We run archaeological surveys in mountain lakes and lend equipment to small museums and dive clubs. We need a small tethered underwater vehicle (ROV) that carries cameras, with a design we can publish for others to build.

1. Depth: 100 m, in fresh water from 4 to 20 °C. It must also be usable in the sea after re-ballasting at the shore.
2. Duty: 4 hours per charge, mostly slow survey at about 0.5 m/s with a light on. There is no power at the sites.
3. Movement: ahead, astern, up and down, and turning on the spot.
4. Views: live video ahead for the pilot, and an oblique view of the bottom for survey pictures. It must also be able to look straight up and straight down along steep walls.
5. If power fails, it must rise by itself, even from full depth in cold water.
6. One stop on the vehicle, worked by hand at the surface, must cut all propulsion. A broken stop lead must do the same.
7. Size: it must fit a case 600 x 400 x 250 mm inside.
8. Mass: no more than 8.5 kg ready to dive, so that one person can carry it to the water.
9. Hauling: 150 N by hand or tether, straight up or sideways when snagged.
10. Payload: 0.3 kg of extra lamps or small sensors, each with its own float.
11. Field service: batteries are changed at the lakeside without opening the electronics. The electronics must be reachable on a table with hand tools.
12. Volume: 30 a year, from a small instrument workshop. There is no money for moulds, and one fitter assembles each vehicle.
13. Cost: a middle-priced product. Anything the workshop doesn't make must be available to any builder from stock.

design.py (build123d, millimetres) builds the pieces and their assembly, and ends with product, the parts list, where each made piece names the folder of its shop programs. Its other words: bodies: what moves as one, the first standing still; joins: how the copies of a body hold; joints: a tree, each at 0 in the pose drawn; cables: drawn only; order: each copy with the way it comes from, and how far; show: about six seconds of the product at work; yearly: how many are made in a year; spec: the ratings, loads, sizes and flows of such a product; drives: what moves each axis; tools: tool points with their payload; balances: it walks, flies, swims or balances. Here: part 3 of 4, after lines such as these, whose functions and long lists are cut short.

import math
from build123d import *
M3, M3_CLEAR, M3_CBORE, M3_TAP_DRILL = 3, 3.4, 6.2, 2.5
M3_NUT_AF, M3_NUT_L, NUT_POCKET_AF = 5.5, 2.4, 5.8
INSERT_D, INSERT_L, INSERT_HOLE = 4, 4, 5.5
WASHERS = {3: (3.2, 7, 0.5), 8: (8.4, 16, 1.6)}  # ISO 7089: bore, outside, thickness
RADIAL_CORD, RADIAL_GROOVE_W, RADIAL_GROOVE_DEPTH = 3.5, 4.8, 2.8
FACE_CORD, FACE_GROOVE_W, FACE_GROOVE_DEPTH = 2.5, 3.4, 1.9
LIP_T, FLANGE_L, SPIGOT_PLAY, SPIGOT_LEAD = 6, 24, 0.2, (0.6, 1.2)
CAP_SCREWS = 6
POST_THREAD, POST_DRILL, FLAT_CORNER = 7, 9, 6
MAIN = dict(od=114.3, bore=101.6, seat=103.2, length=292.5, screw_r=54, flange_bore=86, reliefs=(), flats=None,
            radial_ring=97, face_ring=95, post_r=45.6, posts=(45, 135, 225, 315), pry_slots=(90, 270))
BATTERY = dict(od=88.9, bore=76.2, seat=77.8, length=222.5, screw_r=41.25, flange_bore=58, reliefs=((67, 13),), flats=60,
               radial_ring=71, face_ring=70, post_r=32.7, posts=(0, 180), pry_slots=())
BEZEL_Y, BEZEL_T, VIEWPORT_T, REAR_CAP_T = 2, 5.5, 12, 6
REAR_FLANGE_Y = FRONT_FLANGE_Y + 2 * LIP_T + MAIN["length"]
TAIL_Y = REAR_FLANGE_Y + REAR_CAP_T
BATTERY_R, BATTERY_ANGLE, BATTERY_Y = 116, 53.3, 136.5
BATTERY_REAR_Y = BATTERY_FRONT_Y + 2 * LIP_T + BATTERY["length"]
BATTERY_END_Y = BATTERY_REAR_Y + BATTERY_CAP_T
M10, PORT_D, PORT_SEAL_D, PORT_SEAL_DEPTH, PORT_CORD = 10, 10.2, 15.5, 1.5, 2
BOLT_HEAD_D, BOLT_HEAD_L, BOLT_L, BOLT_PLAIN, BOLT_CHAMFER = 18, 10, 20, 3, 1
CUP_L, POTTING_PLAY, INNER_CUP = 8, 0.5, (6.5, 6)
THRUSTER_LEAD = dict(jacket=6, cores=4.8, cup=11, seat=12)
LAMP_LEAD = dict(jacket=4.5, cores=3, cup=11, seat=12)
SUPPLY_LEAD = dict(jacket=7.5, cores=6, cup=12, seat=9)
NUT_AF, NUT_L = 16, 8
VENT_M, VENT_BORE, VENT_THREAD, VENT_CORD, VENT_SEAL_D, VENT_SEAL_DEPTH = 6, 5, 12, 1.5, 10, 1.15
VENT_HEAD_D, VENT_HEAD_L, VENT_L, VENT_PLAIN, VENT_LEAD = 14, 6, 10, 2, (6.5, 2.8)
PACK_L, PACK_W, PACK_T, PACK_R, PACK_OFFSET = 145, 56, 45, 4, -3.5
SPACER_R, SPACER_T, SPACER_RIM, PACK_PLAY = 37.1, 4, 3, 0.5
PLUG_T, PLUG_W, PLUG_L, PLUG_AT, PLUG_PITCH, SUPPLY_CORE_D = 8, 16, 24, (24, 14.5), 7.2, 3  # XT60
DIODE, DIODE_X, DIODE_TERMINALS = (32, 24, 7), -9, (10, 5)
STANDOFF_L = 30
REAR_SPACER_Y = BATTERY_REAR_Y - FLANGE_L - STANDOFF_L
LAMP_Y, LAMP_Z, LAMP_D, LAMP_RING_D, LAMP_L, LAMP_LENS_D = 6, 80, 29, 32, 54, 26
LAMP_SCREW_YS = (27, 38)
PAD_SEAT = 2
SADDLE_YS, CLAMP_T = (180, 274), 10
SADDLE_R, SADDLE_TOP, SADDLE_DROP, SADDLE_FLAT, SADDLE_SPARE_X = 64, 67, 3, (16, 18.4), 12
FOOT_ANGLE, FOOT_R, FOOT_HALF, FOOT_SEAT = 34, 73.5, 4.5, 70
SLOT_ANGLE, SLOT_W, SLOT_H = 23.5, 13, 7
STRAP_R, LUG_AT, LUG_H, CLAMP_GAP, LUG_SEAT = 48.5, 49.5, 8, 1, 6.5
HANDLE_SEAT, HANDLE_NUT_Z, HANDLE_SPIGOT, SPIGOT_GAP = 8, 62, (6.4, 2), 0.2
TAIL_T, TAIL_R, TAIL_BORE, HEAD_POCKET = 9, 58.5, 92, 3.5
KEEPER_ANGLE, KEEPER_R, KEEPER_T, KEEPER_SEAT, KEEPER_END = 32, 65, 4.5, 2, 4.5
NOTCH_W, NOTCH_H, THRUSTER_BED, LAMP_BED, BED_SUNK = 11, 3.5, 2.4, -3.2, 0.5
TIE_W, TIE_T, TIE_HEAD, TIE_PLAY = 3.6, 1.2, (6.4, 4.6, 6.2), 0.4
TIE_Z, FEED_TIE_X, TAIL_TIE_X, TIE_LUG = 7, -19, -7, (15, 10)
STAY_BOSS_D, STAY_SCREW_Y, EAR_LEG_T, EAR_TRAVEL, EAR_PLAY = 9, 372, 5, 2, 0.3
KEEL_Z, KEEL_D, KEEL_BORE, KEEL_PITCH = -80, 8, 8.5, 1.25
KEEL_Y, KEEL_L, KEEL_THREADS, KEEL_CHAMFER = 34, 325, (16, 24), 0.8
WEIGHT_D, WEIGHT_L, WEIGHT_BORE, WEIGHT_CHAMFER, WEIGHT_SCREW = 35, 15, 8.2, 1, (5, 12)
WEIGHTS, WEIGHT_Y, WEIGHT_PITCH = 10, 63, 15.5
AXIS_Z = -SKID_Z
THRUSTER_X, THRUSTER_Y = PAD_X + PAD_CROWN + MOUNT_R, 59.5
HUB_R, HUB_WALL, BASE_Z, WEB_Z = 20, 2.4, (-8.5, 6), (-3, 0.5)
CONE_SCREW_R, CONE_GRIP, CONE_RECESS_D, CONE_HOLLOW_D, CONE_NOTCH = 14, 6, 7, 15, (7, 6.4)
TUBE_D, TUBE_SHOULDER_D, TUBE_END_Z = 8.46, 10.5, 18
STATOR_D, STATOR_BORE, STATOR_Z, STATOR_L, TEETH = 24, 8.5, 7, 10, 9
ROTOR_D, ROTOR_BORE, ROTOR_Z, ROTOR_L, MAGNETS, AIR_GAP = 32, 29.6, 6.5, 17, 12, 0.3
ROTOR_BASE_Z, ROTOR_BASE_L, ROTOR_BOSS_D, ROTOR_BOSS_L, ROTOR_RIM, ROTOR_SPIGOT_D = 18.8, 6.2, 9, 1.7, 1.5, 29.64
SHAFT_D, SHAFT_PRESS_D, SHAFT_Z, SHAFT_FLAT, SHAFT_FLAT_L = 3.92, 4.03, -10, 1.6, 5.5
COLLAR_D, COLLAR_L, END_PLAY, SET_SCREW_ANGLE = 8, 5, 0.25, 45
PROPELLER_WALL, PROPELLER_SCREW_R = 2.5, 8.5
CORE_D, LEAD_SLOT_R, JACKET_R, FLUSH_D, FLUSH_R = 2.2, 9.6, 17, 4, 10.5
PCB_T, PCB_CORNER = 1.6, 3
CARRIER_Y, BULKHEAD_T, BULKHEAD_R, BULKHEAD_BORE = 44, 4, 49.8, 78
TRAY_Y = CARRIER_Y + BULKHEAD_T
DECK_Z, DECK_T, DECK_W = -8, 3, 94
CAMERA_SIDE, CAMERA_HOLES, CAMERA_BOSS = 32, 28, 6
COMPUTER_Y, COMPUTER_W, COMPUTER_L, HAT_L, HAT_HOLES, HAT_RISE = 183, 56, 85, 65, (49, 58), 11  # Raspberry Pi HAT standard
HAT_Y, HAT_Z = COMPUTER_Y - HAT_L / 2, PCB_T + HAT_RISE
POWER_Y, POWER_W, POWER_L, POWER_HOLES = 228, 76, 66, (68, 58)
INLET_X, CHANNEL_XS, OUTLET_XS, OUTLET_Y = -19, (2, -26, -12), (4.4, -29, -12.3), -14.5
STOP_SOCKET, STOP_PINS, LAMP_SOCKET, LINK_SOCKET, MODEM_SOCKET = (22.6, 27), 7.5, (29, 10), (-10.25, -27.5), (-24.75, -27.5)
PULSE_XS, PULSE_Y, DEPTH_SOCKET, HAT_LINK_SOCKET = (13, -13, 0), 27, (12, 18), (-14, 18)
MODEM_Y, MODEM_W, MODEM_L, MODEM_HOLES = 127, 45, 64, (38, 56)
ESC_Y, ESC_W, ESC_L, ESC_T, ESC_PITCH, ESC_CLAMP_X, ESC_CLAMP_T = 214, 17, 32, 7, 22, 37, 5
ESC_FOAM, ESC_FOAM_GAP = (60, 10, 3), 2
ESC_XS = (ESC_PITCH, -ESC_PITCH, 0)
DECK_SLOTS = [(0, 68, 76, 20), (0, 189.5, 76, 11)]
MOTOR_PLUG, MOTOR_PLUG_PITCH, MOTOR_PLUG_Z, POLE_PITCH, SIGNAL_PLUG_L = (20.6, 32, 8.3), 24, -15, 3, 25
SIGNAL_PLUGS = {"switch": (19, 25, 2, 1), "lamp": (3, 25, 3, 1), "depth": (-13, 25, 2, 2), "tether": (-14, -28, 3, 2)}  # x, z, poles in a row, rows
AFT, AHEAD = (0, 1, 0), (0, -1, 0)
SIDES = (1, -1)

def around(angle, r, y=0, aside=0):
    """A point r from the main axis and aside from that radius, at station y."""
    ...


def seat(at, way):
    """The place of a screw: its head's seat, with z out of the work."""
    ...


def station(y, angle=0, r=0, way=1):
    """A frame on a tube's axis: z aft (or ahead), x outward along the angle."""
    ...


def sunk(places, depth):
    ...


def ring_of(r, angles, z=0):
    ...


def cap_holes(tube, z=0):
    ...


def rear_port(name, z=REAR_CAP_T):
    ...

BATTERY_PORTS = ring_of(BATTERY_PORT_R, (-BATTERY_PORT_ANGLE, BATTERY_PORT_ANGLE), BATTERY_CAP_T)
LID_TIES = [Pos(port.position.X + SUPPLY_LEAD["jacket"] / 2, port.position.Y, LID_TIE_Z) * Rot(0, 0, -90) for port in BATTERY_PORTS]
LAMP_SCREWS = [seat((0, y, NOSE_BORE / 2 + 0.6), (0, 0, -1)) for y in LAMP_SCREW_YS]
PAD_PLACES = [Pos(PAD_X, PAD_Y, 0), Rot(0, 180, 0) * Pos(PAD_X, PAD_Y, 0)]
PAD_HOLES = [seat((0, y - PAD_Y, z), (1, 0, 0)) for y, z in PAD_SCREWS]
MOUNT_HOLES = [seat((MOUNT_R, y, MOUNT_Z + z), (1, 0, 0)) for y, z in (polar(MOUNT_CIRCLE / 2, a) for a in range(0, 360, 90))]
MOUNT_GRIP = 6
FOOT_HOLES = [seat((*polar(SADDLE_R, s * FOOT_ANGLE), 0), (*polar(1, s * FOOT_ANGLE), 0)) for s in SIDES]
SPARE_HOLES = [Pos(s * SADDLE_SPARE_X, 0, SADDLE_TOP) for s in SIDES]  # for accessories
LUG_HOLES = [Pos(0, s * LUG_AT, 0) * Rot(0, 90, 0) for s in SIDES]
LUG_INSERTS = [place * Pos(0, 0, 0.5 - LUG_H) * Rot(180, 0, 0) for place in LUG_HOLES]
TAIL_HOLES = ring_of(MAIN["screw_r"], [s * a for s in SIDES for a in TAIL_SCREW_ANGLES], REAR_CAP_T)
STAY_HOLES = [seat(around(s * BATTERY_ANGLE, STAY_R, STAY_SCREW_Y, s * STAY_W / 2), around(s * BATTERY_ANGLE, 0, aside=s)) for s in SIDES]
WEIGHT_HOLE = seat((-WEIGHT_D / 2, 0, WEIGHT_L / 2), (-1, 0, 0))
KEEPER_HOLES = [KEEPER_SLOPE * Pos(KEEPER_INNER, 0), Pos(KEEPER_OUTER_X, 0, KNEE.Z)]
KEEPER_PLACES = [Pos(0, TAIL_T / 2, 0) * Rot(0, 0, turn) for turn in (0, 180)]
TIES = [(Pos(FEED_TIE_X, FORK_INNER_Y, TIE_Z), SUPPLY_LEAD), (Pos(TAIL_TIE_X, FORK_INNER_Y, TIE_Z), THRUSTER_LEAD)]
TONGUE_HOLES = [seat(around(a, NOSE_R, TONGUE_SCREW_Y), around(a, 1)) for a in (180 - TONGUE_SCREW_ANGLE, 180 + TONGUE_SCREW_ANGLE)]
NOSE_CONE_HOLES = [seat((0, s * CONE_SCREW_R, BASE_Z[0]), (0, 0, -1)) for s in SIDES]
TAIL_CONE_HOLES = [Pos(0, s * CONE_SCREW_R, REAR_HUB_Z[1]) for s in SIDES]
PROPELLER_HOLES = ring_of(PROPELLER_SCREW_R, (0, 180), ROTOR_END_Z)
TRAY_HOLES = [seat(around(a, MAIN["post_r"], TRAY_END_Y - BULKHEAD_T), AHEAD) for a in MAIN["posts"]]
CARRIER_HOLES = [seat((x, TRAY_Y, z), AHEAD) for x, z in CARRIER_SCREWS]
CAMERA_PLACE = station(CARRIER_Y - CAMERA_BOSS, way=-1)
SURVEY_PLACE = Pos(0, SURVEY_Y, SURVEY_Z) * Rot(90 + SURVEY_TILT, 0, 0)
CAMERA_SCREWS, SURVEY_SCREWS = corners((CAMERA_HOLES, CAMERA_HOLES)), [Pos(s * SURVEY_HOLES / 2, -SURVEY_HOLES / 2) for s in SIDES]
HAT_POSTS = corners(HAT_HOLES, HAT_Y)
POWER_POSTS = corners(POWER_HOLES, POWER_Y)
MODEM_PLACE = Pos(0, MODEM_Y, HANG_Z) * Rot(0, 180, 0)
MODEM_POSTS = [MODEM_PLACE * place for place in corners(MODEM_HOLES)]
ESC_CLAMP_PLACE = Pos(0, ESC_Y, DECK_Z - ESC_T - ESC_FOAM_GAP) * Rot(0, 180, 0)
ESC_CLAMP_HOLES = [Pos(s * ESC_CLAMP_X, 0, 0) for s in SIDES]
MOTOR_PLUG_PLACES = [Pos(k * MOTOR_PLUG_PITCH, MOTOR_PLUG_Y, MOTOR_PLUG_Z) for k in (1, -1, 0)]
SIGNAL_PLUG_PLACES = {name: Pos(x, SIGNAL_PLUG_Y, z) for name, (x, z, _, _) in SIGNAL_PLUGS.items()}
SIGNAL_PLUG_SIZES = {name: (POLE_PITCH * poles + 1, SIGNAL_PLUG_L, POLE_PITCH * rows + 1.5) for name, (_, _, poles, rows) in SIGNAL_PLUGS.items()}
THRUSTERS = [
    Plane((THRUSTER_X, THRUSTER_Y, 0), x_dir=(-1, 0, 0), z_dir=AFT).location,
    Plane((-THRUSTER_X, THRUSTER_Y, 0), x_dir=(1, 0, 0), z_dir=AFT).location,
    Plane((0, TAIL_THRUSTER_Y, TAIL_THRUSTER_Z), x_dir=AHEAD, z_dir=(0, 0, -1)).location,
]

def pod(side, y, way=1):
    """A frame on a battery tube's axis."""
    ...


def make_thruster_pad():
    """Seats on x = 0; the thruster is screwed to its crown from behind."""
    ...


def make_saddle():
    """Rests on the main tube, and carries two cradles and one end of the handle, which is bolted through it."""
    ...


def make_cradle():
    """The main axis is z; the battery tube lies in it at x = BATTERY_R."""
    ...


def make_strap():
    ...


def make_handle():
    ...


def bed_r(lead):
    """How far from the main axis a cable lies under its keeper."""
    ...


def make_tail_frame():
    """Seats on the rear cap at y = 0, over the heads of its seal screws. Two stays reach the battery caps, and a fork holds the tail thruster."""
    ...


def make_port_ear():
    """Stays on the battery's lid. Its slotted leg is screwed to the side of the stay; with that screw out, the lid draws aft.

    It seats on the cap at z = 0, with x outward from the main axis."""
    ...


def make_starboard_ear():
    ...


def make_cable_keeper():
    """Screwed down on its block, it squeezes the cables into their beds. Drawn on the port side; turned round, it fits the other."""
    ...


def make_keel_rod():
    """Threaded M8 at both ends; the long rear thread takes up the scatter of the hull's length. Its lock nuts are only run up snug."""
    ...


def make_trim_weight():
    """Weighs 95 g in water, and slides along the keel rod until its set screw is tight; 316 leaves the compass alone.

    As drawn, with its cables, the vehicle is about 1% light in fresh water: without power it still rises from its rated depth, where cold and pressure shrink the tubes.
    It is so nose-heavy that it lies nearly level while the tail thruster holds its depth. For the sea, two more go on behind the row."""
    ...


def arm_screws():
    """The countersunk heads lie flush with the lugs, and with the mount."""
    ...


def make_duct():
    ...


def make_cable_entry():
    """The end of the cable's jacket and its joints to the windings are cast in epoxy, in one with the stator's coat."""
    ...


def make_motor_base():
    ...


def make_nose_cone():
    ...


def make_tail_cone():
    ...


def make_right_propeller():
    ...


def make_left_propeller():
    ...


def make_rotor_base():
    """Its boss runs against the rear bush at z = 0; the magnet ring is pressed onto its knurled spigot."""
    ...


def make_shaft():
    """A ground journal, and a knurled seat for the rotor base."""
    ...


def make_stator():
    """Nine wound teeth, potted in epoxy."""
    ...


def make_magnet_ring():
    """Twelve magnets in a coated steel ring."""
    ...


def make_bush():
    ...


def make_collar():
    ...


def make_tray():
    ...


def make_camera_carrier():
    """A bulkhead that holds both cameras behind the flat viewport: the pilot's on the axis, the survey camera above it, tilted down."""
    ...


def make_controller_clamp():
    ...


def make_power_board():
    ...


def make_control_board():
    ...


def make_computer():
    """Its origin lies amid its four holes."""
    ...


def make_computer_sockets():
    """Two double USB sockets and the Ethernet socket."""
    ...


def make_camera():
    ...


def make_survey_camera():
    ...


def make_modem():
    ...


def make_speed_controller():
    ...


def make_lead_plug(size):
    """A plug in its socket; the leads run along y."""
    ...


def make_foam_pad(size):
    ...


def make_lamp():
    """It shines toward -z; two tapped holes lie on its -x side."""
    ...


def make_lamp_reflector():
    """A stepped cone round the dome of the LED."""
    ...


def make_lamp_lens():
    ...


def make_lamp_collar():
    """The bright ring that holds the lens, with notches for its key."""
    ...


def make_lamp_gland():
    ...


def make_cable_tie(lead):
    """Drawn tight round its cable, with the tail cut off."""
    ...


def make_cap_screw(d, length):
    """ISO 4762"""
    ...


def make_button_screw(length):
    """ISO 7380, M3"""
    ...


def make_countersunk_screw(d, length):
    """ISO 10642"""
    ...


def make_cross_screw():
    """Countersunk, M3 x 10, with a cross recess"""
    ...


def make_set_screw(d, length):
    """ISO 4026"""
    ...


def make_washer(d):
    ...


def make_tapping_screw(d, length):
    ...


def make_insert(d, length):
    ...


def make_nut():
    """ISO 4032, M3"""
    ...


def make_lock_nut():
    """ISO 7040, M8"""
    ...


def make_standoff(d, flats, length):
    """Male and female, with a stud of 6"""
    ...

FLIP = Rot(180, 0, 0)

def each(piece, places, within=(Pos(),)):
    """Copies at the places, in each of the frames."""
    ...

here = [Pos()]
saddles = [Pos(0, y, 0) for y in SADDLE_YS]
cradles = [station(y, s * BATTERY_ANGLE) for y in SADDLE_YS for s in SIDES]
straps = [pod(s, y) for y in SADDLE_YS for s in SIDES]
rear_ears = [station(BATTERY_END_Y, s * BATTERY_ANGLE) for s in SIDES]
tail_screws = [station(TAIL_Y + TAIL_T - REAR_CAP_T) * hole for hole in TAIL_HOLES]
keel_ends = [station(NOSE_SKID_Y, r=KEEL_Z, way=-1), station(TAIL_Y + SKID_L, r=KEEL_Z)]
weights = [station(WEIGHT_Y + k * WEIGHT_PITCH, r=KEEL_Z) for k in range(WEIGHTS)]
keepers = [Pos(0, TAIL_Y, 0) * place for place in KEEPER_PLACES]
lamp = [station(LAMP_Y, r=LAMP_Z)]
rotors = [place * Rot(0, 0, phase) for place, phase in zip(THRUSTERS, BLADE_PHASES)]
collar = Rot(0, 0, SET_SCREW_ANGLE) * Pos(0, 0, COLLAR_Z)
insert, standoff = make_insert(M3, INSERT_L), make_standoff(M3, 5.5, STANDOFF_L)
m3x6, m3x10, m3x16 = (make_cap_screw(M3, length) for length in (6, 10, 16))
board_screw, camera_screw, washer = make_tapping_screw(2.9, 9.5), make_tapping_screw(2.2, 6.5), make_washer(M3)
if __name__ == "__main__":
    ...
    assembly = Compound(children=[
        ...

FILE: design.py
        *each(make_thruster_pad(), PAD_PLACES),  # Thruster pad
        *each(insert, PAD_HOLES, PAD_PLACES),  # Nose insert
        *each(m3x6, sunk(PAD_HOLES, -PAD_SEAT), PAD_PLACES),  # Pad screw
        *each(make_lamp(), lamp),  # Lamp
        *each(make_lamp_reflector(), lamp),  # Lamp reflector
        *each(make_lamp_lens(), lamp),  # Lamp lens
        *each(make_lamp_collar(), lamp),  # Lamp collar
        *each(make_lamp_gland(), lamp),  # Lamp gland
        *each(make_countersunk_screw(M3, 12), LAMP_SCREWS),  # Lamp screw
        *each(make_tail_frame(), [Pos(0, TAIL_Y, 0)]),  # Tail frame
        *each(washer, tail_screws),  # Tail washer
        *each(make_cap_screw(M3, 14), sunk(tail_screws, -WASHERS[M3][2])),  # Tail frame screw, thread lock
        *each(make_port_ear(), rear_ears[:1]),  # Port ear
        *each(make_starboard_ear(), rear_ears[1:]),  # Starboard ear
        *each(insert, STAY_HOLES),  # Stay insert
        *each(washer, sunk(STAY_HOLES, -EAR_LEG_T)),  # Stay washer
        *each(m3x10, sunk(STAY_HOLES, -EAR_LEG_T - WASHERS[M3][2])),  # Stay screw
        *each(make_keel_rod(), [station(KEEL_Y, r=KEEL_Z)]),  # Keel rod
        *each(make_washer(KEEL_D), keel_ends),  # Keel washer
        *each(make_lock_nut(), sunk(keel_ends, -WASHERS[KEEL_D][2])),  # Keel nut

        *each(make_trim_weight(), weights),  # Trim weight
        *each(make_set_screw(*WEIGHT_SCREW), sunk([WEIGHT_HOLE], (WEIGHT_D - KEEL_D) / 2 - WEIGHT_SCREW[1]), weights),  # Weight screw
        *each(make_cable_keeper(), keepers),  # Cable keeper
        *each(insert, KEEPER_HOLES, keepers),  # Tail insert
        *each(m3x6, sunk(KEEPER_HOLES, -KEEPER_SEAT), keepers),  # Keeper screw
        *each(make_cable_tie(SUPPLY_LEAD), [TIES[0][0]]),  # Feed tie
        *each(make_cable_tie(THRUSTER_LEAD), [TIES[1][0]]),  # Tail cable tie
        *each(make_saddle(), saddles),  # Saddle
        *each(make_cradle(), cradles),  # Cradle
        *each(insert, FOOT_HOLES, cradles),  # Saddle insert
        *each(insert, SPARE_HOLES, saddles),  # Accessory insert
        *each(m3x10, sunk(FOOT_HOLES, SADDLE_R - FOOT_SEAT), cradles),  # Cradle screw
        *each(make_handle(), [Pos(0, sum(SADDLE_YS) / 2, SADDLE_TOP)]),  # Handle
        *each(m3x16, [Pos(0, 0, SADDLE_TOP + HANDLE_SEAT)], saddles),  # Handle screw, nylon patch
        *each(make_nut(), [Pos(0, 0, HANDLE_NUT_Z - M3_NUT_L)], saddles),  # Handle nut
        *each(make_strap(), straps),  # Strap
        *each(m3x16, sunk(LUG_HOLES, -LUG_SEAT), straps),  # Strap screw
        *each(insert, LUG_INSERTS, straps),  # Strap insert
        *each(make_duct(), THRUSTERS),  # Duct
        *each(m3x10, sunk(MOUNT_HOLES, -MOUNT_GRIP), THRUSTERS),  # Mount screw, nylon patch
        *each(make_motor_base(), THRUSTERS),  # Motor base
        *each(make_cable_entry(), THRUSTERS),  # Cable entry
        *each(make_cross_screw(), arm_screws(), THRUSTERS),  # Duct screw, nylon patch
        *each(make_nose_cone(), THRUSTERS),  # Nose cone
        *each(make_tail_cone(), THRUSTERS),  # Tail cone
        *each(m3x10, sunk(NOSE_CONE_HOLES + TAIL_CONE_HOLES, -CONE_GRIP), THRUSTERS),  # Cone screw
        *each(make_stator(), [Pos(0, 0, STATOR_Z)], THRUSTERS),  # Stator
        *each(make_bush(), [Pos(0, 0, WEB_Z[0]) * FLIP, Pos(0, 0, TUBE_END_Z)], THRUSTERS),  # Bush
        *each(make_magnet_ring(), [Pos(0, 0, ROTOR_Z)], rotors),  # Magnet ring
        *each(make_rotor_base(), [Pos(0, 0, ROTOR_BASE_Z)], rotors),  # Rotor base
        *each(make_shaft(), [Rot(0, 0, SET_SCREW_ANGLE) * Pos(0, 0, SHAFT_Z)], THRUSTERS),  # Shaft
        *each(make_collar(), [collar], THRUSTERS),  # Collar
        *each(make_set_screw(2.5, 3), [collar * seat((SHAFT_FLAT + 3, 0, COLLAR_L / 2), (1, 0, 0))], THRUSTERS),  # Set screw, thread lock
        *each(make_right_propeller(), rotors[::2]),  # Right propeller
        *each(make_left_propeller(), rotors[1:2]),  # Left propeller
        *each(make_button_screw(6), sunk(PROPELLER_HOLES, -PROPELLER_WALL), rotors),  # Propeller screw, nylon patch
        *each(make_tray(), here),  # Tray
        *each(m3x10, TRAY_HOLES),  # Tray screw
        *each(make_camera_carrier(), here),  # Camera carrier
        *each(insert, CARRIER_HOLES),  # Carrier insert
        *each(make_countersunk_screw(M3, 10), sunk(CARRIER_HOLES, -BULKHEAD_T)),  # Carrier screw
        *each(make_camera(), [CAMERA_PLACE]),  # Camera
        *each(make_survey_camera(), [SURVEY_PLACE]),  # Survey camera
        *each(camera_screw, sunk(CAMERA_SCREWS, -PCB_T), [CAMERA_PLACE]),  # Camera screw
        *each(camera_screw, sunk(SURVEY_SCREWS, -PCB_T), [SURVEY_PLACE]),  # Camera screw
        *each(make_computer(), [Pos(0, HAT_Y, 0)]),  # Computer
        *each(make_computer_sockets(), [Pos(0, HAT_Y, 0)]),  # Computer sockets
        *each(make_insert(2.5, INSERT_L), HAT_POSTS),  # Computer insert
        *each(make_standoff(2.5, 5, HAT_RISE), sunk(HAT_POSTS, -PCB_T)),  # Board standoff
        *each(make_control_board(), [Pos(0, HAT_Y, HAT_Z)]),  # Control board
        *each(make_cap_screw(2.5, 6), sunk(HAT_POSTS, -HAT_Z - PCB_T)),  # Control board screw
        *each(make_power_board(), [Pos(0, POWER_Y, 0)]),  # Power board
        *each(make_modem(), [MODEM_PLACE]),  # Tether modem
        *each(board_screw, sunk(POWER_POSTS + MODEM_POSTS, -PCB_T)),  # Board screw
        *each(make_speed_controller(), [Pos(x, ESC_Y, DECK_Z) for x in ESC_XS]),  # Speed controller
        *each(make_controller_clamp(), [ESC_CLAMP_PLACE]),  # Controller clamp
        *each(make_foam_pad(ESC_FOAM), [ESC_CLAMP_PLACE * FLIP]),  # Controller pad
        *each(make_lead_plug(MOTOR_PLUG), MOTOR_PLUG_PLACES),  # Motor plug
        *each(make_lead_plug(SIGNAL_PLUG_SIZES["switch"]), [SIGNAL_PLUG_PLACES["switch"]]),  # Switch plug
        *each(make_lead_plug(SIGNAL_PLUG_SIZES["lamp"]), [SIGNAL_PLUG_PLACES["lamp"]]),  # Lamp plug
        *each(make_lead_plug(SIGNAL_PLUG_SIZES["depth"]), [SIGNAL_PLUG_PLACES["depth"]]),  # Sensor plug
        *each(make_lead_plug(SIGNAL_PLUG_SIZES["tether"]), [SIGNAL_PLUG_PLACES["tether"]]),  # Tether plug
        *each(make_tapping_screw(2.9, 13), sunk(ESC_CLAMP_HOLES, -ESC_CLAMP_T), [ESC_CLAMP_PLACE]),  # Clamp screw
    ])


# ================================================================ Product
def n(name, *numbers):
    return [f"{name}-{k}" for k in numbers]


def lot(name, size, k=1):
    """The k-th run of size copies."""
    return n(name, *range((k - 1) * size + 1, k * size + 1))


def made(folder, material, finish, **more):
    return {"folder": folder, "material": material, "finish": finish, **more}


def printed(folder, finish="#eeede6 plastic"):
    return made(folder, "PA12", finish)


def stainless(name):
    return {"bought": name, "material": "stainless steel 316", "finish": "stainless steel"}


def nitrile(bore, cord):
    return {"bought": f"ORING {bore}x{cord}", "material": "rubber NBR", "finish": "black rubber"}


def unit(name, material, finish, grams, **more):
    return {"bought": name, "material": material, "finish": finish, "grams": grams, **more}


def thread(male, d, start, end):
    return {"male": male, "d": d, "pitch": {2.5: 0.45, 3: 0.5, 5: 0.8, 6: 1, 8: KEEL_PITCH, 10: 1.5}[d], "from": list(start), "to": list(end)}


def standoff_unit(d, flats, length, grams):
    return unit(f"male-female hexagon standoff M{d} x {length} + 6, {flats} across flats, aluminium", ALLOY, "aluminium", grams,
                threads=[thread(True, d, (0, 0, -0.75), (0, 0, -6)), thread(False, d, (0, 0, length), (0, 0, length - 2 * d - 1))])


def tapped(d, places, depth):
    return [thread(False, d, place.position, sunk([place], depth)[0].position) for place in places]


def flange_threads(tube):
    return tapped(M3, cap_holes(tube, LIP_T), LIP_T) + tapped(M3, ring_of(tube["post_r"], tube["posts"], FLANGE_L), POST_THREAD)


ALLOY, BLACK, RED, GLOSS = "aluminium 6061-T6", "#0c0c0d anodised", "#a3121c anodised", "#161618 plastic"
BOLT_THREAD = [thread(True, M10, (0, 0, -BOLT_PLAIN), (0, 0, -BOLT_L))]
THRUSTER = "T100 underwater thruster: flooded brushless motor 540 KV, 12 V 130 W, sensorless, 2.36 kgf, with potted PUR cable"
RELIEF_VALVE = "pressure relief valve, opens at 0.2 bar, M10 bulkhead, with a cartridge that unscrews"
LAMP = "subsea LED lamp 1500 lm, 9 to 48 V 15 W, dimmable, with PUR cable"
COMPUTER = "Raspberry Pi 3 single-board computer, 5 V 3 W"
INSERT = {"bought": "INSERT M3x4"}
SIGNAL_PLUG_NAMES = ("Switch plug", "Lamp plug", "Sensor plug", "Tether plug")

PIECES = {
    "Main tube": made("main_tube", "acrylic", "clear"),
    "Main flange": made("main_flange", ALLOY, BLACK, threads=flange_threads(MAIN)),
    "Viewport": made("viewport", "acrylic", "clear"),
    "Rear cap": made("rear_cap", ALLOY, BLACK, threads=tapped(M3, TAIL_HOLES, REAR_CAP_T)),
    "Battery tube": made("battery_tube", "acrylic", "clear"),
    "Battery flange": made("battery_flange", ALLOY, BLACK, threads=flange_threads(BATTERY)),
    "Battery front cap": made("battery_front_cap", ALLOY, BLACK),
    "Battery rear cap": made("battery_rear_cap", ALLOY, BLACK),
    "Battery spacer": printed("battery_spacer"),
    "Battery cup": printed("battery_cup"),
    "Nose frame": printed("nose_frame"),
    "Bezel": printed("bezel"),
    "Thruster pad": printed("thruster_pad"),
    "Tail frame": printed("tail_frame"),
    "Port ear": printed("port_ear"),
    "Starboard ear": printed("starboard_ear"),
    "Cable keeper": printed("cable_keeper"),
    "Cable bar": printed("cable_bar"),
    "Saddle": printed("saddle"),
    "Cradle": printed("cradle"),
    "Strap": printed("strap"),
    "Handle": printed("handle"),
    "Tray": printed("tray", "#55565a plastic"),
    "Camera carrier": printed("camera_carrier", "#9a9a96 plastic"),
    "Controller clamp": printed("controller_clamp", "#55565a plastic"),
    "Keel rod": made("keel_rod", "stainless steel 316", "stainless steel",
                     threads=[thread(True, KEEL_D, (0, 0, 0), (0, 0, KEEL_THREADS[0])), thread(True, KEEL_D, (0, 0, KEEL_L - KEEL_THREADS[1]), (0, 0, KEEL_L))]),
    "Trim weight": made("trim_weight", "stainless steel 316", "stainless steel", threads=tapped(WEIGHT_SCREW[0], [WEIGHT_HOLE], (WEIGHT_D - WEIGHT_BORE) / 2)),
    "Power board": made("power_board", "FR4", "#7a1820 plastic"),
    "Control board": made("control_board", "FR4", "#1c1c22 plastic"),
    "Duct": unit(THRUSTER, "PC", GLOSS, 110, threads=tapped(M3, MOUNT_HOLES, INSERT_HOLE)),
    "Motor base": unit(THRUSTER, "PC", GLOSS, 17),
    "Nose cone": unit(THRUSTER, "PC", GLOSS, 18),
    "Tail cone": unit(THRUSTER, "PC", GLOSS, 16),
    **{name: unit(THRUSTER, "PC", "#0f5a7c plastic", 17) for name in ("Right propeller", "Left propeller")},
    "Stator": unit(THRUSTER, "copper", "copper", 26),
    "Cable entry": unit(THRUSTER, "epoxy", "black plastic", 1),
    "Magnet ring": unit(THRUSTER, "steel, epoxy coated", "dark grey paint", 28),
    "Rotor base": unit(THRUSTER, ALLOY, BLACK, 8),
    "Bush": unit(THRUSTER, "acetal (POM)", "dark grey plastic", 0.12),
    **{name: unit(THRUSTER, "stainless steel 316", "stainless steel", grams) for name, grams in (
        ("Shaft", 3.3), ("Collar", 1.4), ("Set screw, thread lock", 0.1), ("Propeller screw, nylon patch", 0.5), ("Duct screw, nylon patch", 0.7), ("Cone screw", 1))},
    **{name: unit(f"cable penetrator M10 x 20 for {lead['jacket']} mm cable, to be potted", ALLOY, RED, 7, threads=BOLT_THREAD)
       for name, lead in (("Penetrator", THRUSTER_LEAD), ("Lamp penetrator", LAMP_LEAD), ("Supply penetrator", SUPPLY_LEAD))},
    "Blank plug": unit("blank penetrator M10 x 20", ALLOY, RED, 11, threads=BOLT_THREAD),
    "Port nut": unit("penetrator nut M10, 16 across flats", ALLOY, RED, 3, threads=tapped(M10, [Pos(0, 0, NUT_L)], NUT_L)),
    "Vent bolt": unit(RELIEF_VALVE, ALLOY, RED, 9, threads=BOLT_THREAD + tapped(VENT_M, [Pos(0, 0, BOLT_HEAD_L - VENT_LEAD[1])], VENT_THREAD - VENT_LEAD[1])),
    "Vent plug": unit(RELIEF_VALVE, ALLOY, BLACK, 3, threads=[thread(True, VENT_M, (0, 0, -VENT_PLAIN), (0, 0, -VENT_L))]),
    # Nine cells of 48 g, their strip, board and sleeve
    "Battery pack": unit("lithium-ion battery 3S3P 18650, 11.1 V 10.5 Ah 30 A, with balancing protection board, thermistor and 30 A fuse", "lithium-ion cells", "#0d6a14 plastic", 480),
    "Ideal diode": unit("ideal diode module 60 A, 5 to 28 V, sleeved", "FR4", "black plastic", 9),
    "Battery plug": unit("XT60 plug and socket, keyed, 60 A", "PA6", "black plastic", 7),
    "Motor plug": unit("MR60 plug and socket, 3 poles, keyed, 30 A", "PA6", "yellow plastic", 9),
    **{name: unit(f"Micro-Fit 3.0 plug and socket, {poles * rows} poles, keyed and latched, 5 A", "PA6", "black plastic", 2)
       for name, (_, _, poles, rows) in zip(SIGNAL_PLUG_NAMES, SIGNAL_PLUGS.values())},
    "Pack pad": unit("self-adhesive EPDM foam pad 40 x 50 x 5", "foam", "dark grey plastic", 1.3),
    "Controller pad": unit("self-adhesive EPDM foam strip 60 x 10 x 3", "foam", "dark grey plastic", 0.3),
    **{name: unit("two-part polyurethane potting compound for subsea cables, 80 Shore A", "polyurethane", "white plastic", 0.9) for name in ("Potting", "Lamp potting", "Supply potting")},
    **{name: unit("cable tie 3.6 x 140, nylon, 180 N", "PA66", "black plastic", 0.3, flexible=True) for name in ("Feed tie", "Tail cable tie", "Lid tie")},
    "Depth sensor": unit("depth sensor MS5837 30 bar, I2C, 3.3 V, M10 bulkhead", ALLOY, RED, 12, threads=BOLT_THREAD),
    "Main switch": unit("sealed rotary stop switch 24 V 5 A, M10 bulkhead", ALLOY, RED, 16, threads=BOLT_THREAD),
    "Tether connector": unit("wet-mate bulkhead connector, 3 contacts, keyed, M10", ALLOY, BLACK, 16, threads=BOLT_THREAD),
    "Tether elbow": unit("wet-mate elbow plug, 3 contacts, keyed, moulded onto the tether", "polyurethane", "black rubber", 9),
    "Lamp": unit(LAMP, ALLOY, "#4a4b4d paint", 88, threads=tapped(M3, [seat((-LAMP_D / 2, 0, y - LAMP_Y), (-1, 0, 0)) for y in LAMP_SCREW_YS], 5.5)),
    "Lamp reflector": unit(LAMP, ALLOY, "chrome", 3),
    "Lamp lens": unit(LAMP, "glass", "clear", 2),
    "Lamp collar": unit(LAMP, ALLOY, "chrome", 0.5),
    "Lamp gland": unit(LAMP, ALLOY, "#1787d6 paint", 5),
    "Camera": unit("USB camera module 32 x 32, 1080p, M12 lens, 5 V 1 W", "FR4", "#2a2a2e plastic", 14),
    "Survey camera": unit("USB camera module 25 x 25, 5 megapixels, M12 lens, 5 V 1 W", "FR4", "#2a2a2e plastic", 10),
    "Computer": unit(COMPUTER, "FR4", "#1f5a2a plastic", 24),
    "Computer sockets": unit(COMPUTER, "steel", "nickel", 21),
    "Tether modem": unit("two-wire Ethernet modem board, 5 V 2 W", "FR4", "#1c2a52 plastic", 32),
    "Speed controller": unit("reversible brushless speed controller 30 A, 7 to 26 V, sensorless", "FR4", "#7a1820 plastic", 16),
    "Standoff": standoff_unit(M3, 5.5, STANDOFF_L, 2.1),
    "Board standoff": standoff_unit(2.5, 5, HAT_RISE, 0.6),
    "Main radial O-ring": nitrile(MAIN["radial_ring"], RADIAL_CORD),
    "Main face O-ring": nitrile(MAIN["face_ring"], FACE_CORD),
    "Battery radial O-ring": nitrile(BATTERY["radial_ring"], RADIAL_CORD),
    "Battery face O-ring": nitrile(BATTERY["face_ring"], FACE_CORD),
    "Vent O-ring": nitrile(VENT_M, VENT_CORD),
    "Port O-ring": nitrile(M10, PORT_CORD),
    "Bezel screw": stainless("ISO4762 M3x20"),
    "Tail frame screw, thread lock": stainless("ISO4762 M3x14"),
    **{name: stainless("ISO4762 M3x16") for name in ("Ear screw", "Cable bar screw", "Strap screw", "Handle screw, nylon patch")},
    **{name: stainless("ISO4762 M3x10") for name in ("Rear cap screw", "Battery cap screw", "Spacer screw", "Cradle screw", "Stay screw", "Tray screw")},
    "Mount screw, nylon patch": stainless("ISO4762 M3x10"),  # bought with a patch to DIN 267-28: liquid thread lock would crack the polycarbonate
    **{name: stainless("ISO4762 M3x6") for name in ("Pad screw", "Keeper screw", "Tongue screw")},
    "Control board screw": stainless("ISO4762 M2.5x6"),
    "Weight screw": stainless("ISO4026 M5x12"),
    "Lamp screw": stainless("ISO10642 M3x12"),
    "Carrier screw": stainless("ISO10642 M3x10"),
    **{name: stainless("ISO7089 M3") for name in ("Tail washer", "Stay washer")},
    "Keel washer": stainless("ISO7089 M8"),
    "Keel nut": stainless("ISO7040 M8"),
    "Handle nut": stainless("ISO4032 M3"),
    "Camera screw": stainless("TAPPING 2.2x6.5"),
    "Board screw": stainless("TAPPING 2.9x9.5"),
    "Clamp screw": stainless("TAPPING 2.9x13"),
    **{name: INSERT for name in ("Nose insert", "Tongue insert", "Tail insert", "Stay insert", "Saddle insert", "Accessory insert", "Strap insert", "Carrier insert")},
    "Computer insert": {"bought": "INSERT M2.5x4"},
}

THRUSTER_NAMES = ("port", "starboard", "tail")
PROPELLERS = ("Right propeller-1", "Left propeller-1", "Right propeller-2")
LID_PLUGS = lot("Motor plug", 3) + [f"{name}-1" for name in SIGNAL_PLUG_NAMES]
POTTED = dict(zip(lot("Penetrator", 3) + n("Lamp penetrator", 1) + lot("Supply penetrator", 4), lot("Potting", 3) + n("Lamp potting", 1) + lot("Supply potting", 4)))
BAR_TIES = {1: n("Lid tie", 1), 2: n("Lid tie", 2, 3)}
ABOVE, BELOW = (0, 0, 1), (0, 0, -1)


def point(at):
    return [round(v, 3) for v in Vector(at) + Vector(0, 0, AXIS_Z)]


def way_of(place):
    return [round(v, 5) for v in Plane(place).z_dir]


def joined(how, copies, host):
    return [[copy, host, how] for copy in copies]


JOINS = [
    *joined("press", lot("Nose insert", 12), "Nose frame-1"),
    *joined("press", lot("Tongue insert", 2), "Bezel-1"),
    *joined("press", lot("Tail insert", 4) + lot("Stay insert", 2), "Tail frame-1"),
    *joined("press", lot("Carrier insert", 2) + lot("Computer insert", 4), "Tray-1"),
    *[join for k in range(1, 5) for join in joined("press", lot("Strap insert", 2, k), f"Cradle-{k}")],
    *[[potting, penetrator, "glue"] for penetrator, potting in POTTED.items()],
    *joined("tie", ["Feed tie-1", "Tail cable tie-1"], "Tail frame-1"),
    ["Tether elbow-1", "Tether connector-1", "press"],  # its skirt and pins are a tight push fit
    *joined("glue", LID_PLUGS, "Tray-1"),  # only the socket half is glued; the plug pulls out of it
    ["Controller pad-1", "Controller clamp-1", "glue"],
    *joined("press", lot("Main radial O-ring", 4), "Main tube-1"),
]
for k in (1, 2):
    JOINS += [
        *joined("press", lot("Saddle insert", 4, k) + lot("Accessory insert", 2, k), f"Saddle-{k}"),
        *joined("tie", BAR_TIES[k], f"Cable bar-{k}"),
        *joined("press", lot("Battery radial O-ring", 2, k) + lot("Battery radial O-ring", 2, k + 2), f"Battery tube-{k}"),
        [f"Battery plug-{k}", f"Battery spacer-{k}", "glue"],  # its socket half only
        [f"Ideal diode-{k}", f"Battery spacer-{k}", "glue"],
        [f"Pack pad-{k}", f"Battery cup-{k}", "glue"],
    ]


# ---- Order of assembly
def put(copies, way=None, travel=25):
    step = {"put": [copies] if isinstance(copies, str) else copies}
    return step if way is None else {**step, "from": list(way), "travel": travel}


def put_each(copies, places, frame=Pos(), travel=25):
    """One step for each copy, along its own place's z."""
    return [put(copy, way_of(frame * place), travel) for copy, place in zip(copies, places)]


def group(name, *steps):
    return {"group": name, "steps": list(steps)}


def potted_in(penetrators):
    """The groups of those penetrators, each with its cable potted in."""
    return [f"@{copy} potted" for copy in penetrators]


def nose_cone(k):
    return [f"Nose cone-{k}", *lot("Cone screw", 2, 2 * k - 1)]


def thruster(k):
    """The bought unit, less its nose cone, which is off while the pad's screws are driven."""
    single = ("Duct", "Motor base", "Stator", "Cable entry", "Magnet ring", "Rotor base", "Shaft", "Collar", "Set screw, thread lock", "Tail cone")
    return [*(f"{name}-{k}" for name in single), PROPELLERS[k - 1], *lot("Bush", 2, k), *lot("Propeller screw, nylon patch", 2, k),
            *lot("Duct screw, nylon patch", 4, k), *lot("Cone screw", 2, 2 * k)]


def battery_order(k):
    name = THRUSTER_NAMES[k - 1]
    leads = potted_in(n("Supply penetrator", 2) if k == 1 else n("Supply penetrator", 3, 4))
    bolts = n("Vent bolt", k + 1) + (n("Blank plug", 1) if k == 1 else [])
    return [
        group(f"{name} battery front", put(f"Battery flange-{k}"), put(lot("Battery radial O-ring", 2, k), AFT),
              put(f"Battery cup-{k}", AFT), put(lot("Spacer screw", 2, k), AFT, 35), put(f"Pack pad-{k}", AFT),
              put(f"Battery face O-ring-{k}", AHEAD), put(f"Battery front cap-{k}", AHEAD), put(lot("Battery cap screw", 5, k), AHEAD)),
        group(f"{name} battery lid", put(f"Battery rear cap-{k}"), put(lot("Port O-ring", 3, k + 3), AFT), *[put(lead, AFT) for lead in leads],
              put(bolts, AFT), put(lot("Port nut", 3, k + 3), AHEAD)),
        group(f"{name} spacer", put(f"Battery spacer-{k}"), put(f"Battery plug-{k}", AHEAD, 45), put(f"Ideal diode-{k}", AFT)),
        group(f"{name} battery rear", put(f"Battery flange-{k + 2}"), put(lot("Battery radial O-ring", 2, k + 2), AHEAD),
              put(f"Battery face O-ring-{k + 2}", AFT), put(f"@{name} battery lid", AFT), put(n("Battery cap screw", *range(3 * k + 8, 3 * k + 11)), AFT),
              put(f"Cable bar-{k}", AFT), put(lot("Cable bar screw", 2, k), AFT), {"put": BAR_TIES[k], "in_place": "tied"},
              put(f"{name.capitalize()} ear-1", AFT), put(f"Ear screw-{k + 2}", AFT),
              put(lot("Standoff", 2, k), AHEAD), put(f"@{name} spacer", AHEAD), put(lot("Spacer screw", 2, k + 2), AHEAD, 40)),
        group(f"{name} battery", put(f"Battery tube-{k}"), put(f"@{name} battery front", AHEAD, 60), put(f"Battery pack-{k}", AFT, 210),
              put(f"@{name} battery rear", AFT, 90), put(f"Vent O-ring-{k + 1}", AFT), put(f"Vent plug-{k + 1}", AFT)),
    ]


OUTWARD = [list(around(s * BATTERY_ANGLE, 1)) for s in SIDES]
PAD_WAYS = [(s, 0, 0) for s in SIDES]
CRADLE_FEET = [station(0, s * BATTERY_ANGLE) * hole for s in SIDES for hole in FOOT_HOLES]
KEEPER_FEET = [place * hole for place in KEEPER_PLACES for hole in KEEPER_HOLES]

ORDER = [
    *[group(f"{penetrator} potted", put(penetrator), {"put": [potting], "in_place": "poured"}) for penetrator, potting in POTTED.items()],
    *[group(f"{name} thruster", put(thruster(k)), put(f"Thruster pad-{k}", [-v for v in PAD_WAYS[k - 1]]), put(lot("Mount screw, nylon patch", 4, k), [-v for v in PAD_WAYS[k - 1]]))
      for k, name in enumerate(THRUSTER_NAMES[:2], 1)],
    *battery_order(1), *battery_order(2),
    group("cameras", put("Camera carrier-1"), put("Survey camera-1", AHEAD), put(n("Camera screw", 5, 6), way_of(SURVEY_PLACE)),
          put("Camera-1", BELOW, 35), put(lot("Camera screw", 4), AHEAD)),
    group("clamp", put("Controller clamp-1"), put("Controller pad-1", ABOVE)),
    group("tray", put("Tray-1"), put(lot("Carrier insert", 2), AHEAD), put(lot("Computer insert", 4), ABOVE),
          put(["Computer-1", "Computer sockets-1"], ABOVE), put(lot("Board standoff", 4), ABOVE), put("Control board-1", ABOVE),
          put(lot("Control board screw", 4), ABOVE), put("Power board-1", ABOVE, 50), put(lot("Board screw", 4), ABOVE),
          put("Tether modem-1", BELOW, 40), put(lot("Board screw", 4, 2), BELOW), put(lot("Speed controller", 3), BELOW, 40),
          put("@clamp", BELOW), put(lot("Clamp screw", 2), BELOW), put(LID_PLUGS, AFT)),
    # These three cables pass through the tail frame's ring on their way to the lid
    group("rear lid", put("Rear cap-1"), put(lot("Port O-ring", 9), AFT), *[put(lead, AFT) for lead in potted_in(lot("Penetrator", 2) + n("Supply penetrator", 1))],
          put(["Depth sensor-1", "Main switch-1", "Tether connector-1", "Vent bolt-1"], AFT), put(n("Port nut", 1, 2, 5, 6, 7, 8, 9), AHEAD)),
    group("front flange", put("Main flange-1"), put(lot("Main radial O-ring", 2), AFT)),
    group("bezel", put("Bezel-1"), *put_each(lot("Tongue insert", 2), TONGUE_HOLES, travel=10)),
    group("hull", put("Main tube-1"), put("@front flange", AHEAD), put("Main face O-ring-1", AHEAD), put("Viewport-1", AHEAD),
          put("@bezel", AHEAD), put(lot("Bezel screw", CAP_SCREWS), AHEAD)),
    group("nose", put("Nose frame-1"), *[put(lot("Nose insert", 6, k), PAD_WAYS[k - 1], 10) for k in (1, 2)],
          put(["Lamp-1", "Lamp reflector-1", "Lamp lens-1", "Lamp collar-1", "Lamp gland-1"], ABOVE), put(lot("Lamp screw", 2), BELOW, 15)),
    group("keel", put("Keel rod-1"), *[put(f"Trim weight-{k}", AFT, KEEL_L) for k in range(1, WEIGHTS + 1)], put(lot("Weight screw", WEIGHTS), BELOW)),
    group("tail", put("Tail frame-1"), *put_each(lot("Tail insert", 4) + lot("Stay insert", 2), KEEPER_FEET + STAY_HOLES, travel=10),
          put(thruster(3) + nose_cone(3), AFT), put(lot("Mount screw, nylon patch", 4, 3), AHEAD, 15)),
    *[group(f"cradle {k}", put(f"Cradle-{k}"), put(lot("Strap insert", 2, k), [-v for v in OUTWARD[1 - k % 2]], 20)) for k in range(1, 5)],
    *[group(f"saddle {k}", put(f"Saddle-{k}"), *put_each(lot("Saddle insert", 4, k), CRADLE_FEET, travel=10),
            put(lot("Accessory insert", 2, k), ABOVE, 10), put(f"Handle nut-{k}", BELOW, 10)) for k in (1, 2)],
    group("handle", put("Handle-1"), put("@saddle 1", BELOW), put("@saddle 2", BELOW), put(lot("Handle screw, nylon patch", 2), ABOVE, 35)),
    put("Main flange-2"), put(lot("Main radial O-ring", 2, 2), AHEAD), put("Main face O-ring-2", AFT), put("@rear lid", AFT), put(lot("Rear cap screw", CAP_SCREWS), AFT),
    # The tail thruster's penetrator comes with its frame, so that its short cable is never stretched; the keel rod follows
    put(["@tail", *potted_in(n("Penetrator", 3))], AFT, 35), put("Port nut-3", AHEAD), put(lot("Tail washer", 6), AFT, 20), put(lot("Tail frame screw, thread lock", 6), AFT, 20),
    put("@keel", AHEAD, 35), put("Keel washer-2", AFT), put("Keel nut-2", AFT), put("@nose", AHEAD, 35), put("Keel washer-1", AHEAD), put("Keel nut-1", AHEAD),
    {"put": potted_in(n("Lamp penetrator", 1)), "path": [[0, 30, 0], [0, 0, 70]]}, put("Port nut-4", AHEAD),
    # The lid's leads get their plugs, which are mated from the side, between the standoffs
    put(lot("Standoff", 4, 2), AHEAD), put("@tray", AHEAD, 290), put(lot("Tray screw", 4), AHEAD), put("@cameras", AHEAD, 50), put(lot("Carrier screw", 2), AHEAD),
    put("@hull", AHEAD, 320), *put_each(lot("Tongue screw", 2), TONGUE_HOLES, travel=15), put("Vent O-ring-1", AFT), put("Vent plug-1", AFT),
    *put_each(lot("Cable keeper", 2), KEEPER_FEET[::2]), *put_each(lot("Keeper screw", 4), KEEPER_FEET),
    {"put": ["Feed tie-1", "Tail cable tie-1"], "in_place": "tied"},
    put("@handle", ABOVE, 65), *[put(f"@cradle {k}", OUTWARD[1 - k % 2]) for k in range(1, 5)], *put_each(lot("Cradle screw", 8), CRADLE_FEET * 2, travel=15),
]
for k, name in enumerate(THRUSTER_NAMES[:2], 1):
    aside = way_of(STAY_HOLES[k - 1])
    ORDER += [
        put(f"@{name} battery", OUTWARD[k - 1], 50), put(f"Ear screw-{k}", AHEAD), put(f"Stay washer-{k}", aside), put(f"Stay screw-{k}", aside),
        put(n("Strap", k, k + 2), OUTWARD[k - 1], 50), put(n("Strap screw", 2 * k - 1, 2 * k, 2 * k + 3, 2 * k + 4), OUTWARD[k - 1]),
        put(f"@{name} thruster", PAD_WAYS[k - 1]), put(lot("Pad screw", 6, k), PAD_WAYS[k - 1], 12), put(nose_cone(k), AHEAD),
    ]
ORDER.append(put("Tether elbow-1", AFT, 20))


# ---- Cables
def cable(d, *stops, finish="black rubber"):
    """A stop is a point, or a point and the way that the cable runs there."""
    given = [(Vector(s[0]), Vector(s[1])) if isinstance(s, tuple) and len(s) == 2 else (Vector(s), None) for s in stops]
    ways = [way or (given[k + 1][0] - at).normalized() + (at - given[k - 1][0]).normalized() for k, (at, way) in enumerate(given)]
    return {"d": d, "finish": finish, "through": [["hull", point(at), [round(v, 4) for v in way.normalized()]] for (at, _), way in zip(given, ways)]}


def local(frame, *at):
    return (frame * Pos(*at)).position


def lid_port(name):
    return station(REAR_FLANGE_Y) * rear_port(name)


def battery_port(side, k):
    return pod(side, BATTERY_REAR_Y) * BATTERY_PORTS[k]


def inside(name):
    return local(lid_port(name), 0, 0, -BOLT_L)

def jacket_end(port, lead, way=AHEAD):
    """Stops from a penetrator's head down to its seat, or out again."""
    stops = [(local(port, 0, 0, z), way) for z in (BOLT_HEAD_L, BOLT_HEAD_L - lead["seat"] + POTTING_PLAY)]
    return stops if way == AHEAD else stops[::-1]


def through_tie(place, lead):
    return [(local(place, 0, -lead["jacket"] / 2, s * TIE_W / 2), BELOW) for s in SIDES]


def lid_end(side, k, way=AHEAD):
    """Stops at a battery's k-th penetrator, with the straight run along the lug of its cable bar."""
    lug = [(local(pod(side, BATTERY_END_Y) * LID_TIES[k], 0, -SUPPLY_LEAD["jacket"] / 2, s * TIE_LUG[1] / 2), way) for s in SIDES]
    stops = jacket_end(battery_port(side, k), SUPPLY_LEAD, way)
    return lug + stops if way == AHEAD else stops + lug[::-1]


def along_hull(side, aside, lead):
    """Under both cradles, and through its bed under the keeper."""
    slot = [(around(side * (BATTERY_ANGLE - SLOT_ANGLE), SADDLE_R + SLOT_H / 2, y + end, side * aside), AFT) for y, end in zip(SADDLE_YS, (-CLAMP_T / 2, CLAMP_T / 2))]
    return [*slot, *[(around(side * KEEPER_ANGLE, bed_r(lead), TAIL_Y + y, side * aside), AFT) for y in (0, TAIL_T)]]


CONE_EXIT = (JACKET_R, 0, BASE_Z[0] - CONE_NOTCH[1] / 2)
RED_WIRE, BLACK_WIRE = "#b01818 plastic", "black rubber"
POLES = {1: RED_WIRE, -1: BLACK_WIRE}
PHASES = {-1: "#1d58a8 plastic", 0: "#1f8a3c plastic", 1: "white plastic"}
SOCKET_H, OUTLET_H, SLOT_Y, LOOP_RS = 7, 10, DECK_SLOTS[1][1] - 1, (20, 20, 14)
PORT_TURN = [(37, 357, 43), (39, 365, 25), (36, 358, 7)]
STARBOARD_TURN = [(-33, 359, 45), (-30, 368, 26), (-31, 358, 6)]
LAMP_TURN = [(-28, 350, 49), (-25, 355, 36), (-24, 350, 25)]
TAIL_ARCH, TAIL_TURN = [(0, 389, 32), (-2, 379, 29), (-5, 371, 21)], [(-8, 365, -18), (-4, 355, -29)]
LINK_ARCH = [(86, 425, 83), (56, 438, 74), (6, 451, 71), (-50, 456, 63), (-94, 444, 61), (-107, 430, 63)]
FEED_ARCH, FEED_TURN = [(-104, 435, 77), (-104, 448, 57), (-93, 450, 41), (-75, 445, 35), (-45, 420, 46), (-30, 385, 47), (-23, 371, 35)], [(-20, 359, -14)]


def nose_lead(side):
    return [(local(THRUSTERS[side < 0], *CONE_EXIT), (-side, 0, 0)), ((side * 99, THRUSTER_Y + CONE_EXIT[2], 0.4), (-side, 0, 0.1)),
            (side * 82, 49.5, 11), (side * 70, 56, 33), (side * 57, 73, 50), (side * 45, 100, 59.5), (side * 38, 135, 59.5), *along_hull(side, THRUSTER_BED, THRUSTER_LEAD)]


def pack_leads(side):
    """They start at the pack's far end, so that they reach the plug while the flange is out."""
    frame, face, plug_y = pod(side, 0), PACK_OFFSET + PACK_T / 2, REAR_SPACER_Y - SPACER_T
    across = {s: -side * (PLUG_AT[1] - s * PLUG_PITCH / 2) for s in POLES}
    return [cable(SUPPLY_CORE_D, (local(frame, face + SUPPLY_CORE_D / 2, t, plug_y - PACK_L + 2), AFT), (local(frame, face + 2, t, plug_y - 50), AFT),
                  (local(frame, PLUG_AT[0], t, plug_y - PLUG_L / 2), AFT), finish=POLES[s]) for s, t in across.items()]


def diode_terminal(side, end, pole):
    """The input (1) or output (-1) end."""
    along, across = DIODE_TERMINALS
    return local(pod(side, REAR_SPACER_Y), DIODE_X + end * along, pole * side * across, DIODE[2])


def plug_leads(side):
    """From the socket's solder cups to the ideal diode."""
    frame = pod(side, REAR_SPACER_Y - SPACER_T + PLUG_L / 2)
    leads = []
    for s, finish in POLES.items():
        cup, terminal = local(frame, PLUG_AT[0], -side * (PLUG_AT[1] - s * PLUG_PITCH / 2), 0), diode_terminal(side, 1, s)
        top = (cup + terminal) / 2 + Vector(AFT) * (cup - terminal).length / 2
        leads.append(cable(SUPPLY_CORE_D, (cup, AFT), (top, terminal - cup), (terminal, AHEAD), finish=finish))
    return leads


def diode_leads(side, k):
    """On to the k-th penetrator; at the starboard diode's output the link joins the feed."""
    return [cable(SUPPLY_CORE_D, (diode_terminal(side, -1, s), AFT), (local(battery_port(side, k), 0, side * s * SUPPLY_CORE_D / 2, -BOLT_L), AFT), finish=finish) for s, finish in POLES.items()]


def service_loop(start, end, least_r=20):
    """Stops from a penetrator to its plug, the long way round a circle: the slack lets the plug be drawn."""
    chord = Vector(end.X - start.X, 0, end.Z - start.Z)
    r, across = max(least_r, chord.length / 2 + 1.5), chord.normalized().cross(Vector(AFT))
    middle = Vector(start.X, 0, start.Z) + chord / 2
    centre = min((middle + s * math.sqrt(r ** 2 - chord.length ** 2 / 4) * across for s in SIDES), key=lambda v: v.length)
    first, last = (math.degrees(math.atan2(p.X - centre.X, p.Z - centre.Z)) for p in (start, end))
    sweep = max((last - first) % 360, (last - first) % 360 - 360, key=abs)
    bend = math.copysign(math.degrees(12 / r), sweep)
    angles = [first + bend + k * (sweep - 2 * bend) / 3 for k in range(4)]
    ring = [(centre + around(a, r, (start.Y + end.Y) / 2), around(a, 0, aside=math.copysign(1, sweep))) for a in angles]
    return [(start, AHEAD), *ring, (end, AHEAD)]


def plug_end(name, way, aside=0):
    """The aft (1) or forward (-1) end of a lid lead's plug."""
    if name in SIGNAL_PLUGS:
        return local(SIGNAL_PLUG_PLACES[name], aside, way * SIGNAL_PLUG_L / 2, 0)
    return local(MOTOR_PLUG_PLACES[THRUSTER_NAMES.index(name)], aside, way * MOTOR_PLUG[1] / 2, 0)


def power_socket(x, y, high=SOCKET_H):
    return x, POWER_Y + y, PCB_T + high


def hat_socket(x, y):
    return x, HAT_Y + y, HAT_Z + PCB_T + SOCKET_H


def controller_leads(k):
    """Supply and pulses down through the deck's slot, and three phases aft through their plug to the penetrator."""
    x, z, front, name = ESC_XS[k], DECK_Z - ESC_T / 2, ESC_Y - ESC_L / 2, THRUSTER_NAMES[k]
    supply = [cable(CORE_D, (power_socket(OUTLET_XS[k] + s * PLUG_PITCH / 2, OUTLET_Y, OUTLET_H), ABOVE), (((OUTLET_XS[k] + x - 3) / 2 + 2.4 * s, 202, 27 - 3 * (k == 1)), ((x - 3 - OUTLET_XS[k]) / 25, -1, 0)),
                    ((x - 3 + 1.2 * s, SLOT_Y, 12), BELOW), ((x - 3 + 1.2 * s, SLOT_Y, z + 9.5), BELOW), ((x - 3 + 1.2 * s, front, z), AFT), finish=finish)
              for s, finish in POLES.items()]
    pulses = cable(1.6, ((x + 4, front, z), AHEAD), ((x + 4, SLOT_Y + 1, z + 8), ABOVE), ((PULSE_XS[k] + 2, SLOT_Y, HAT_Z + 11), ABOVE),
                   ((PULSE_XS[k] + 1, COMPUTER_Y, HAT_Z + 17), AHEAD), (hat_socket(PULSE_XS[k], PULSE_Y), BELOW), finish="white plastic")
    phases = [cable(CORE_D, ((x + 4 * s, ESC_Y + ESC_L / 2, z), AFT), (plug_end(name, -1, 6 * s), AFT), finish=finish) for s, finish in PHASES.items()]
    loops = [cable(CORE_D, *service_loop(inside(name) + around(120 * s, 0.6 * CORE_D), plug_end(name, 1, 6 * s), LOOP_RS[k]), finish=finish) for s, finish in PHASES.items()]
    return [*supply, pulses, *phases, *loops]


def cores(port, lead):
    """From the jacket's end through the resin, drawn as one bundle"""
    return cable(lead["cores"], jacket_end(port, lead)[-1], (local(port, 0, 0, -BOLT_L), AHEAD))


# Supply rails
#   11.1 V (12.6 V full), 36 A at rated torque and 53 A peak: both packs in parallel, each behind its own protection, 30 A fuse and ideal diode.
#     Pack leads, XT60 plug, link and feed cables (2 x 4 mm2, etched FEP cores in a PUR jacket) to the power board's XT60, and on to four channels
#     (3 x 20 A, 5 A), each with a blade fuse and a 30 V high-side switch. Two 5 kW clamp diodes take the rotors' braking energy, under 18 V.
#     The stop switch in the rear cap carries the current that holds the switches on: opening it cuts all three drives, the lamp and the logic,
#     and so does a broken lead, or a wet path from it to ground. Both boards are varnished.
#     The packs are charged ashore: with one stay screw out, each lid draws aft and the pack slides out after it.
#   5 V, 3 A: the power board's step-down converter, for the control board, the computer (through its header), cameras (USB) and modem.
#   3.3 V, 0.1 A: the control board's regulator, for its controller, inertial unit and the depth sensor.
# Loads and inputs
#   Port, starboard and tail motors, 11.5 A rated and 17 A peak each: speed controllers 1, 2, 3 (30 A) on XT60 outlets, three phases (1.5 mm2, PUR jacket) through
#     an MR60 plug and a penetrator each, pulses from the control board. Commutation is sensorless; the rotors coast, and there are no brakes or encoders.
#   Lamp, 1.3 A: the power board's fused lamp outlet, with a dimming pulse from the control board.
#   Depth sensor: the control board's I2C socket. Cameras: the computer's USB. Tether: modem, then the computer's Ethernet.
CABLES = [
    # Each cable to the lid is gripped by a keeper or a tie, and makes one short turn from there into its penetrator
    cable(THRUSTER_LEAD["jacket"], *nose_lead(1), *PORT_TURN, *jacket_end(lid_port("port"), THRUSTER_LEAD)),
    cable(THRUSTER_LEAD["jacket"], *nose_lead(-1), *STARBOARD_TURN, *jacket_end(lid_port("starboard"), THRUSTER_LEAD)),
    cable(LAMP_LEAD["jacket"], ((0, LAMP_Y + LAMP_L + 10, LAMP_Z), AFT), (-8, 98, 79), (-20, 134, 70), *along_hull(-1, LAMP_BED, LAMP_LEAD),
          *LAMP_TURN, *jacket_end(lid_port("lamp"), LAMP_LEAD)),
    cable(THRUSTER_LEAD["jacket"], (local(THRUSTERS[2], *CONE_EXIT), AHEAD), *TAIL_ARCH, *through_tie(*TIES[1]), *TAIL_TURN, *jacket_end(lid_port("tail"), THRUSTER_LEAD)),
    # Link and feed are long enough for either battery lid to draw 85 aft
    cable(SUPPLY_LEAD["jacket"], *lid_end(1, 0, AFT), *LINK_ARCH, *lid_end(-1, 0)),
    cable(SUPPLY_LEAD["jacket"], *lid_end(-1, 1, AFT), *FEED_ARCH, *through_tie(*TIES[0]), *FEED_TURN,
          *jacket_end(lid_port("feed"), SUPPLY_LEAD)),
    *[cores(lid_port(name), THRUSTER_LEAD) for name in THRUSTER_NAMES], cores(lid_port("lamp"), LAMP_LEAD),
    *[cores(port, SUPPLY_LEAD) for port in (lid_port("feed"), battery_port(1, 0), battery_port(-1, 0), battery_port(-1, 1))],
    *pack_leads(1), *pack_leads(-1), *plug_leads(1), *plug_leads(-1), *diode_leads(1, 0), *diode_leads(-1, 0), *diode_leads(-1, 1),
    *[cable(SUPPLY_CORE_D, *service_loop(inside("feed") + (s * SUPPLY_CORE_D / 2, 0, 0), Vector(power_socket(INLET_X + s * PLUG_PITCH / 2, POWER_L / 2 + 22, 4)), 15),
            (power_socket(INLET_X + s * PLUG_PITCH / 2, POWER_L / 2 - 7, 4), AHEAD), finish=finish) for s, finish in POLES.items()],
    *controller_leads(0), *controller_leads(1), *controller_leads(2),
    *[cable(d, *service_loop(inside(name), plug_end(name, 1)), finish=finish) for name, d, finish in (("lamp", 3, BLACK_WIRE), ("depth", 2.5, BLACK_WIRE), ("tether", 2.5, "yellow plastic"))],
    *[cable(1.4, *service_loop(inside("switch") + (1.25 * s, 0, 0), plug_end("switch", 1, 1.25 * s)), finish=finish) for s, finish in POLES.items()],
    cable(3, (plug_end("lamp", -1), AHEAD), ((19, 241, 23), (1, -0.45, -0.25)), (power_socket(*LAMP_SOCKET), BELOW)),
    *[cable(1.4, (plug_end("switch", -1, -1.25 * s), AHEAD), ((21 - 2.5 * s, 253, 18), (0.3 - 0.3 * s, 0, -1)), (power_socket(STOP_SOCKET[0] - STOP_PINS / 2 * s, STOP_SOCKET[1]), BELOW), finish=finish)
      for s, finish in POLES.items()],
    cable(2.5, (plug_end("depth", -1), AHEAD), ((3, 222, 34), (0.35, -1, 0.1)), ((12, 184, 36), AHEAD), (hat_socket(*DEPTH_SOCKET), BELOW)),
    cable(3, (power_socket(*LINK_SOCKET), ABOVE), ((-13, 196, 27), (-0.1, -0.6, 1)), ((-14, 182, 35), AHEAD), (hat_socket(*HAT_LINK_SOCKET), BELOW), finish=RED_WIRE),
    cable(2.5, (power_socket(*MODEM_SOCKET), ABOVE), ((-30, 194.5, 18.5), (-0.66, -0.75, 0)), ((-35.5, 188.5, 8.5), BELOW), ((-35, 188.5, -8), BELOW), ((-25, 187, -18), (1, -0.2, -0.1)),
          ((-11, 181, -19), (0.6, -0.8, 0)), ((-7, MODEM_Y + MODEM_L / 2, -19), AHEAD), finish=RED_WIRE),
    cable(2.5, (plug_end("tether", -1), AHEAD), ((-14, 226, -27), AHEAD), ((-9, 204, -25.5), (0.4, -1, 0.1)), ((0, 186, -22), (0.4, -1, 0.15)), ((4, MODEM_Y + MODEM_L / 2, -19), AHEAD), finish="yellow plastic"),
    cable(4, ((0, MODEM_Y - MODEM_L / 2, -20), AHEAD), ((-1, 82, -19.5), AHEAD), ((-9, 66, -5), (-0.5, 0, 0.85)), ((-17.7, 82, 8), AFT), ((-17.7, 96, 8), AFT), finish="grey plastic"),
    cable(3, ((0, CARRIER_Y - CAMERA_BOSS, 0), AFT), ((0, TRAY_Y + 2, 0.5), AFT), ((1, 96, 13), AFT)),
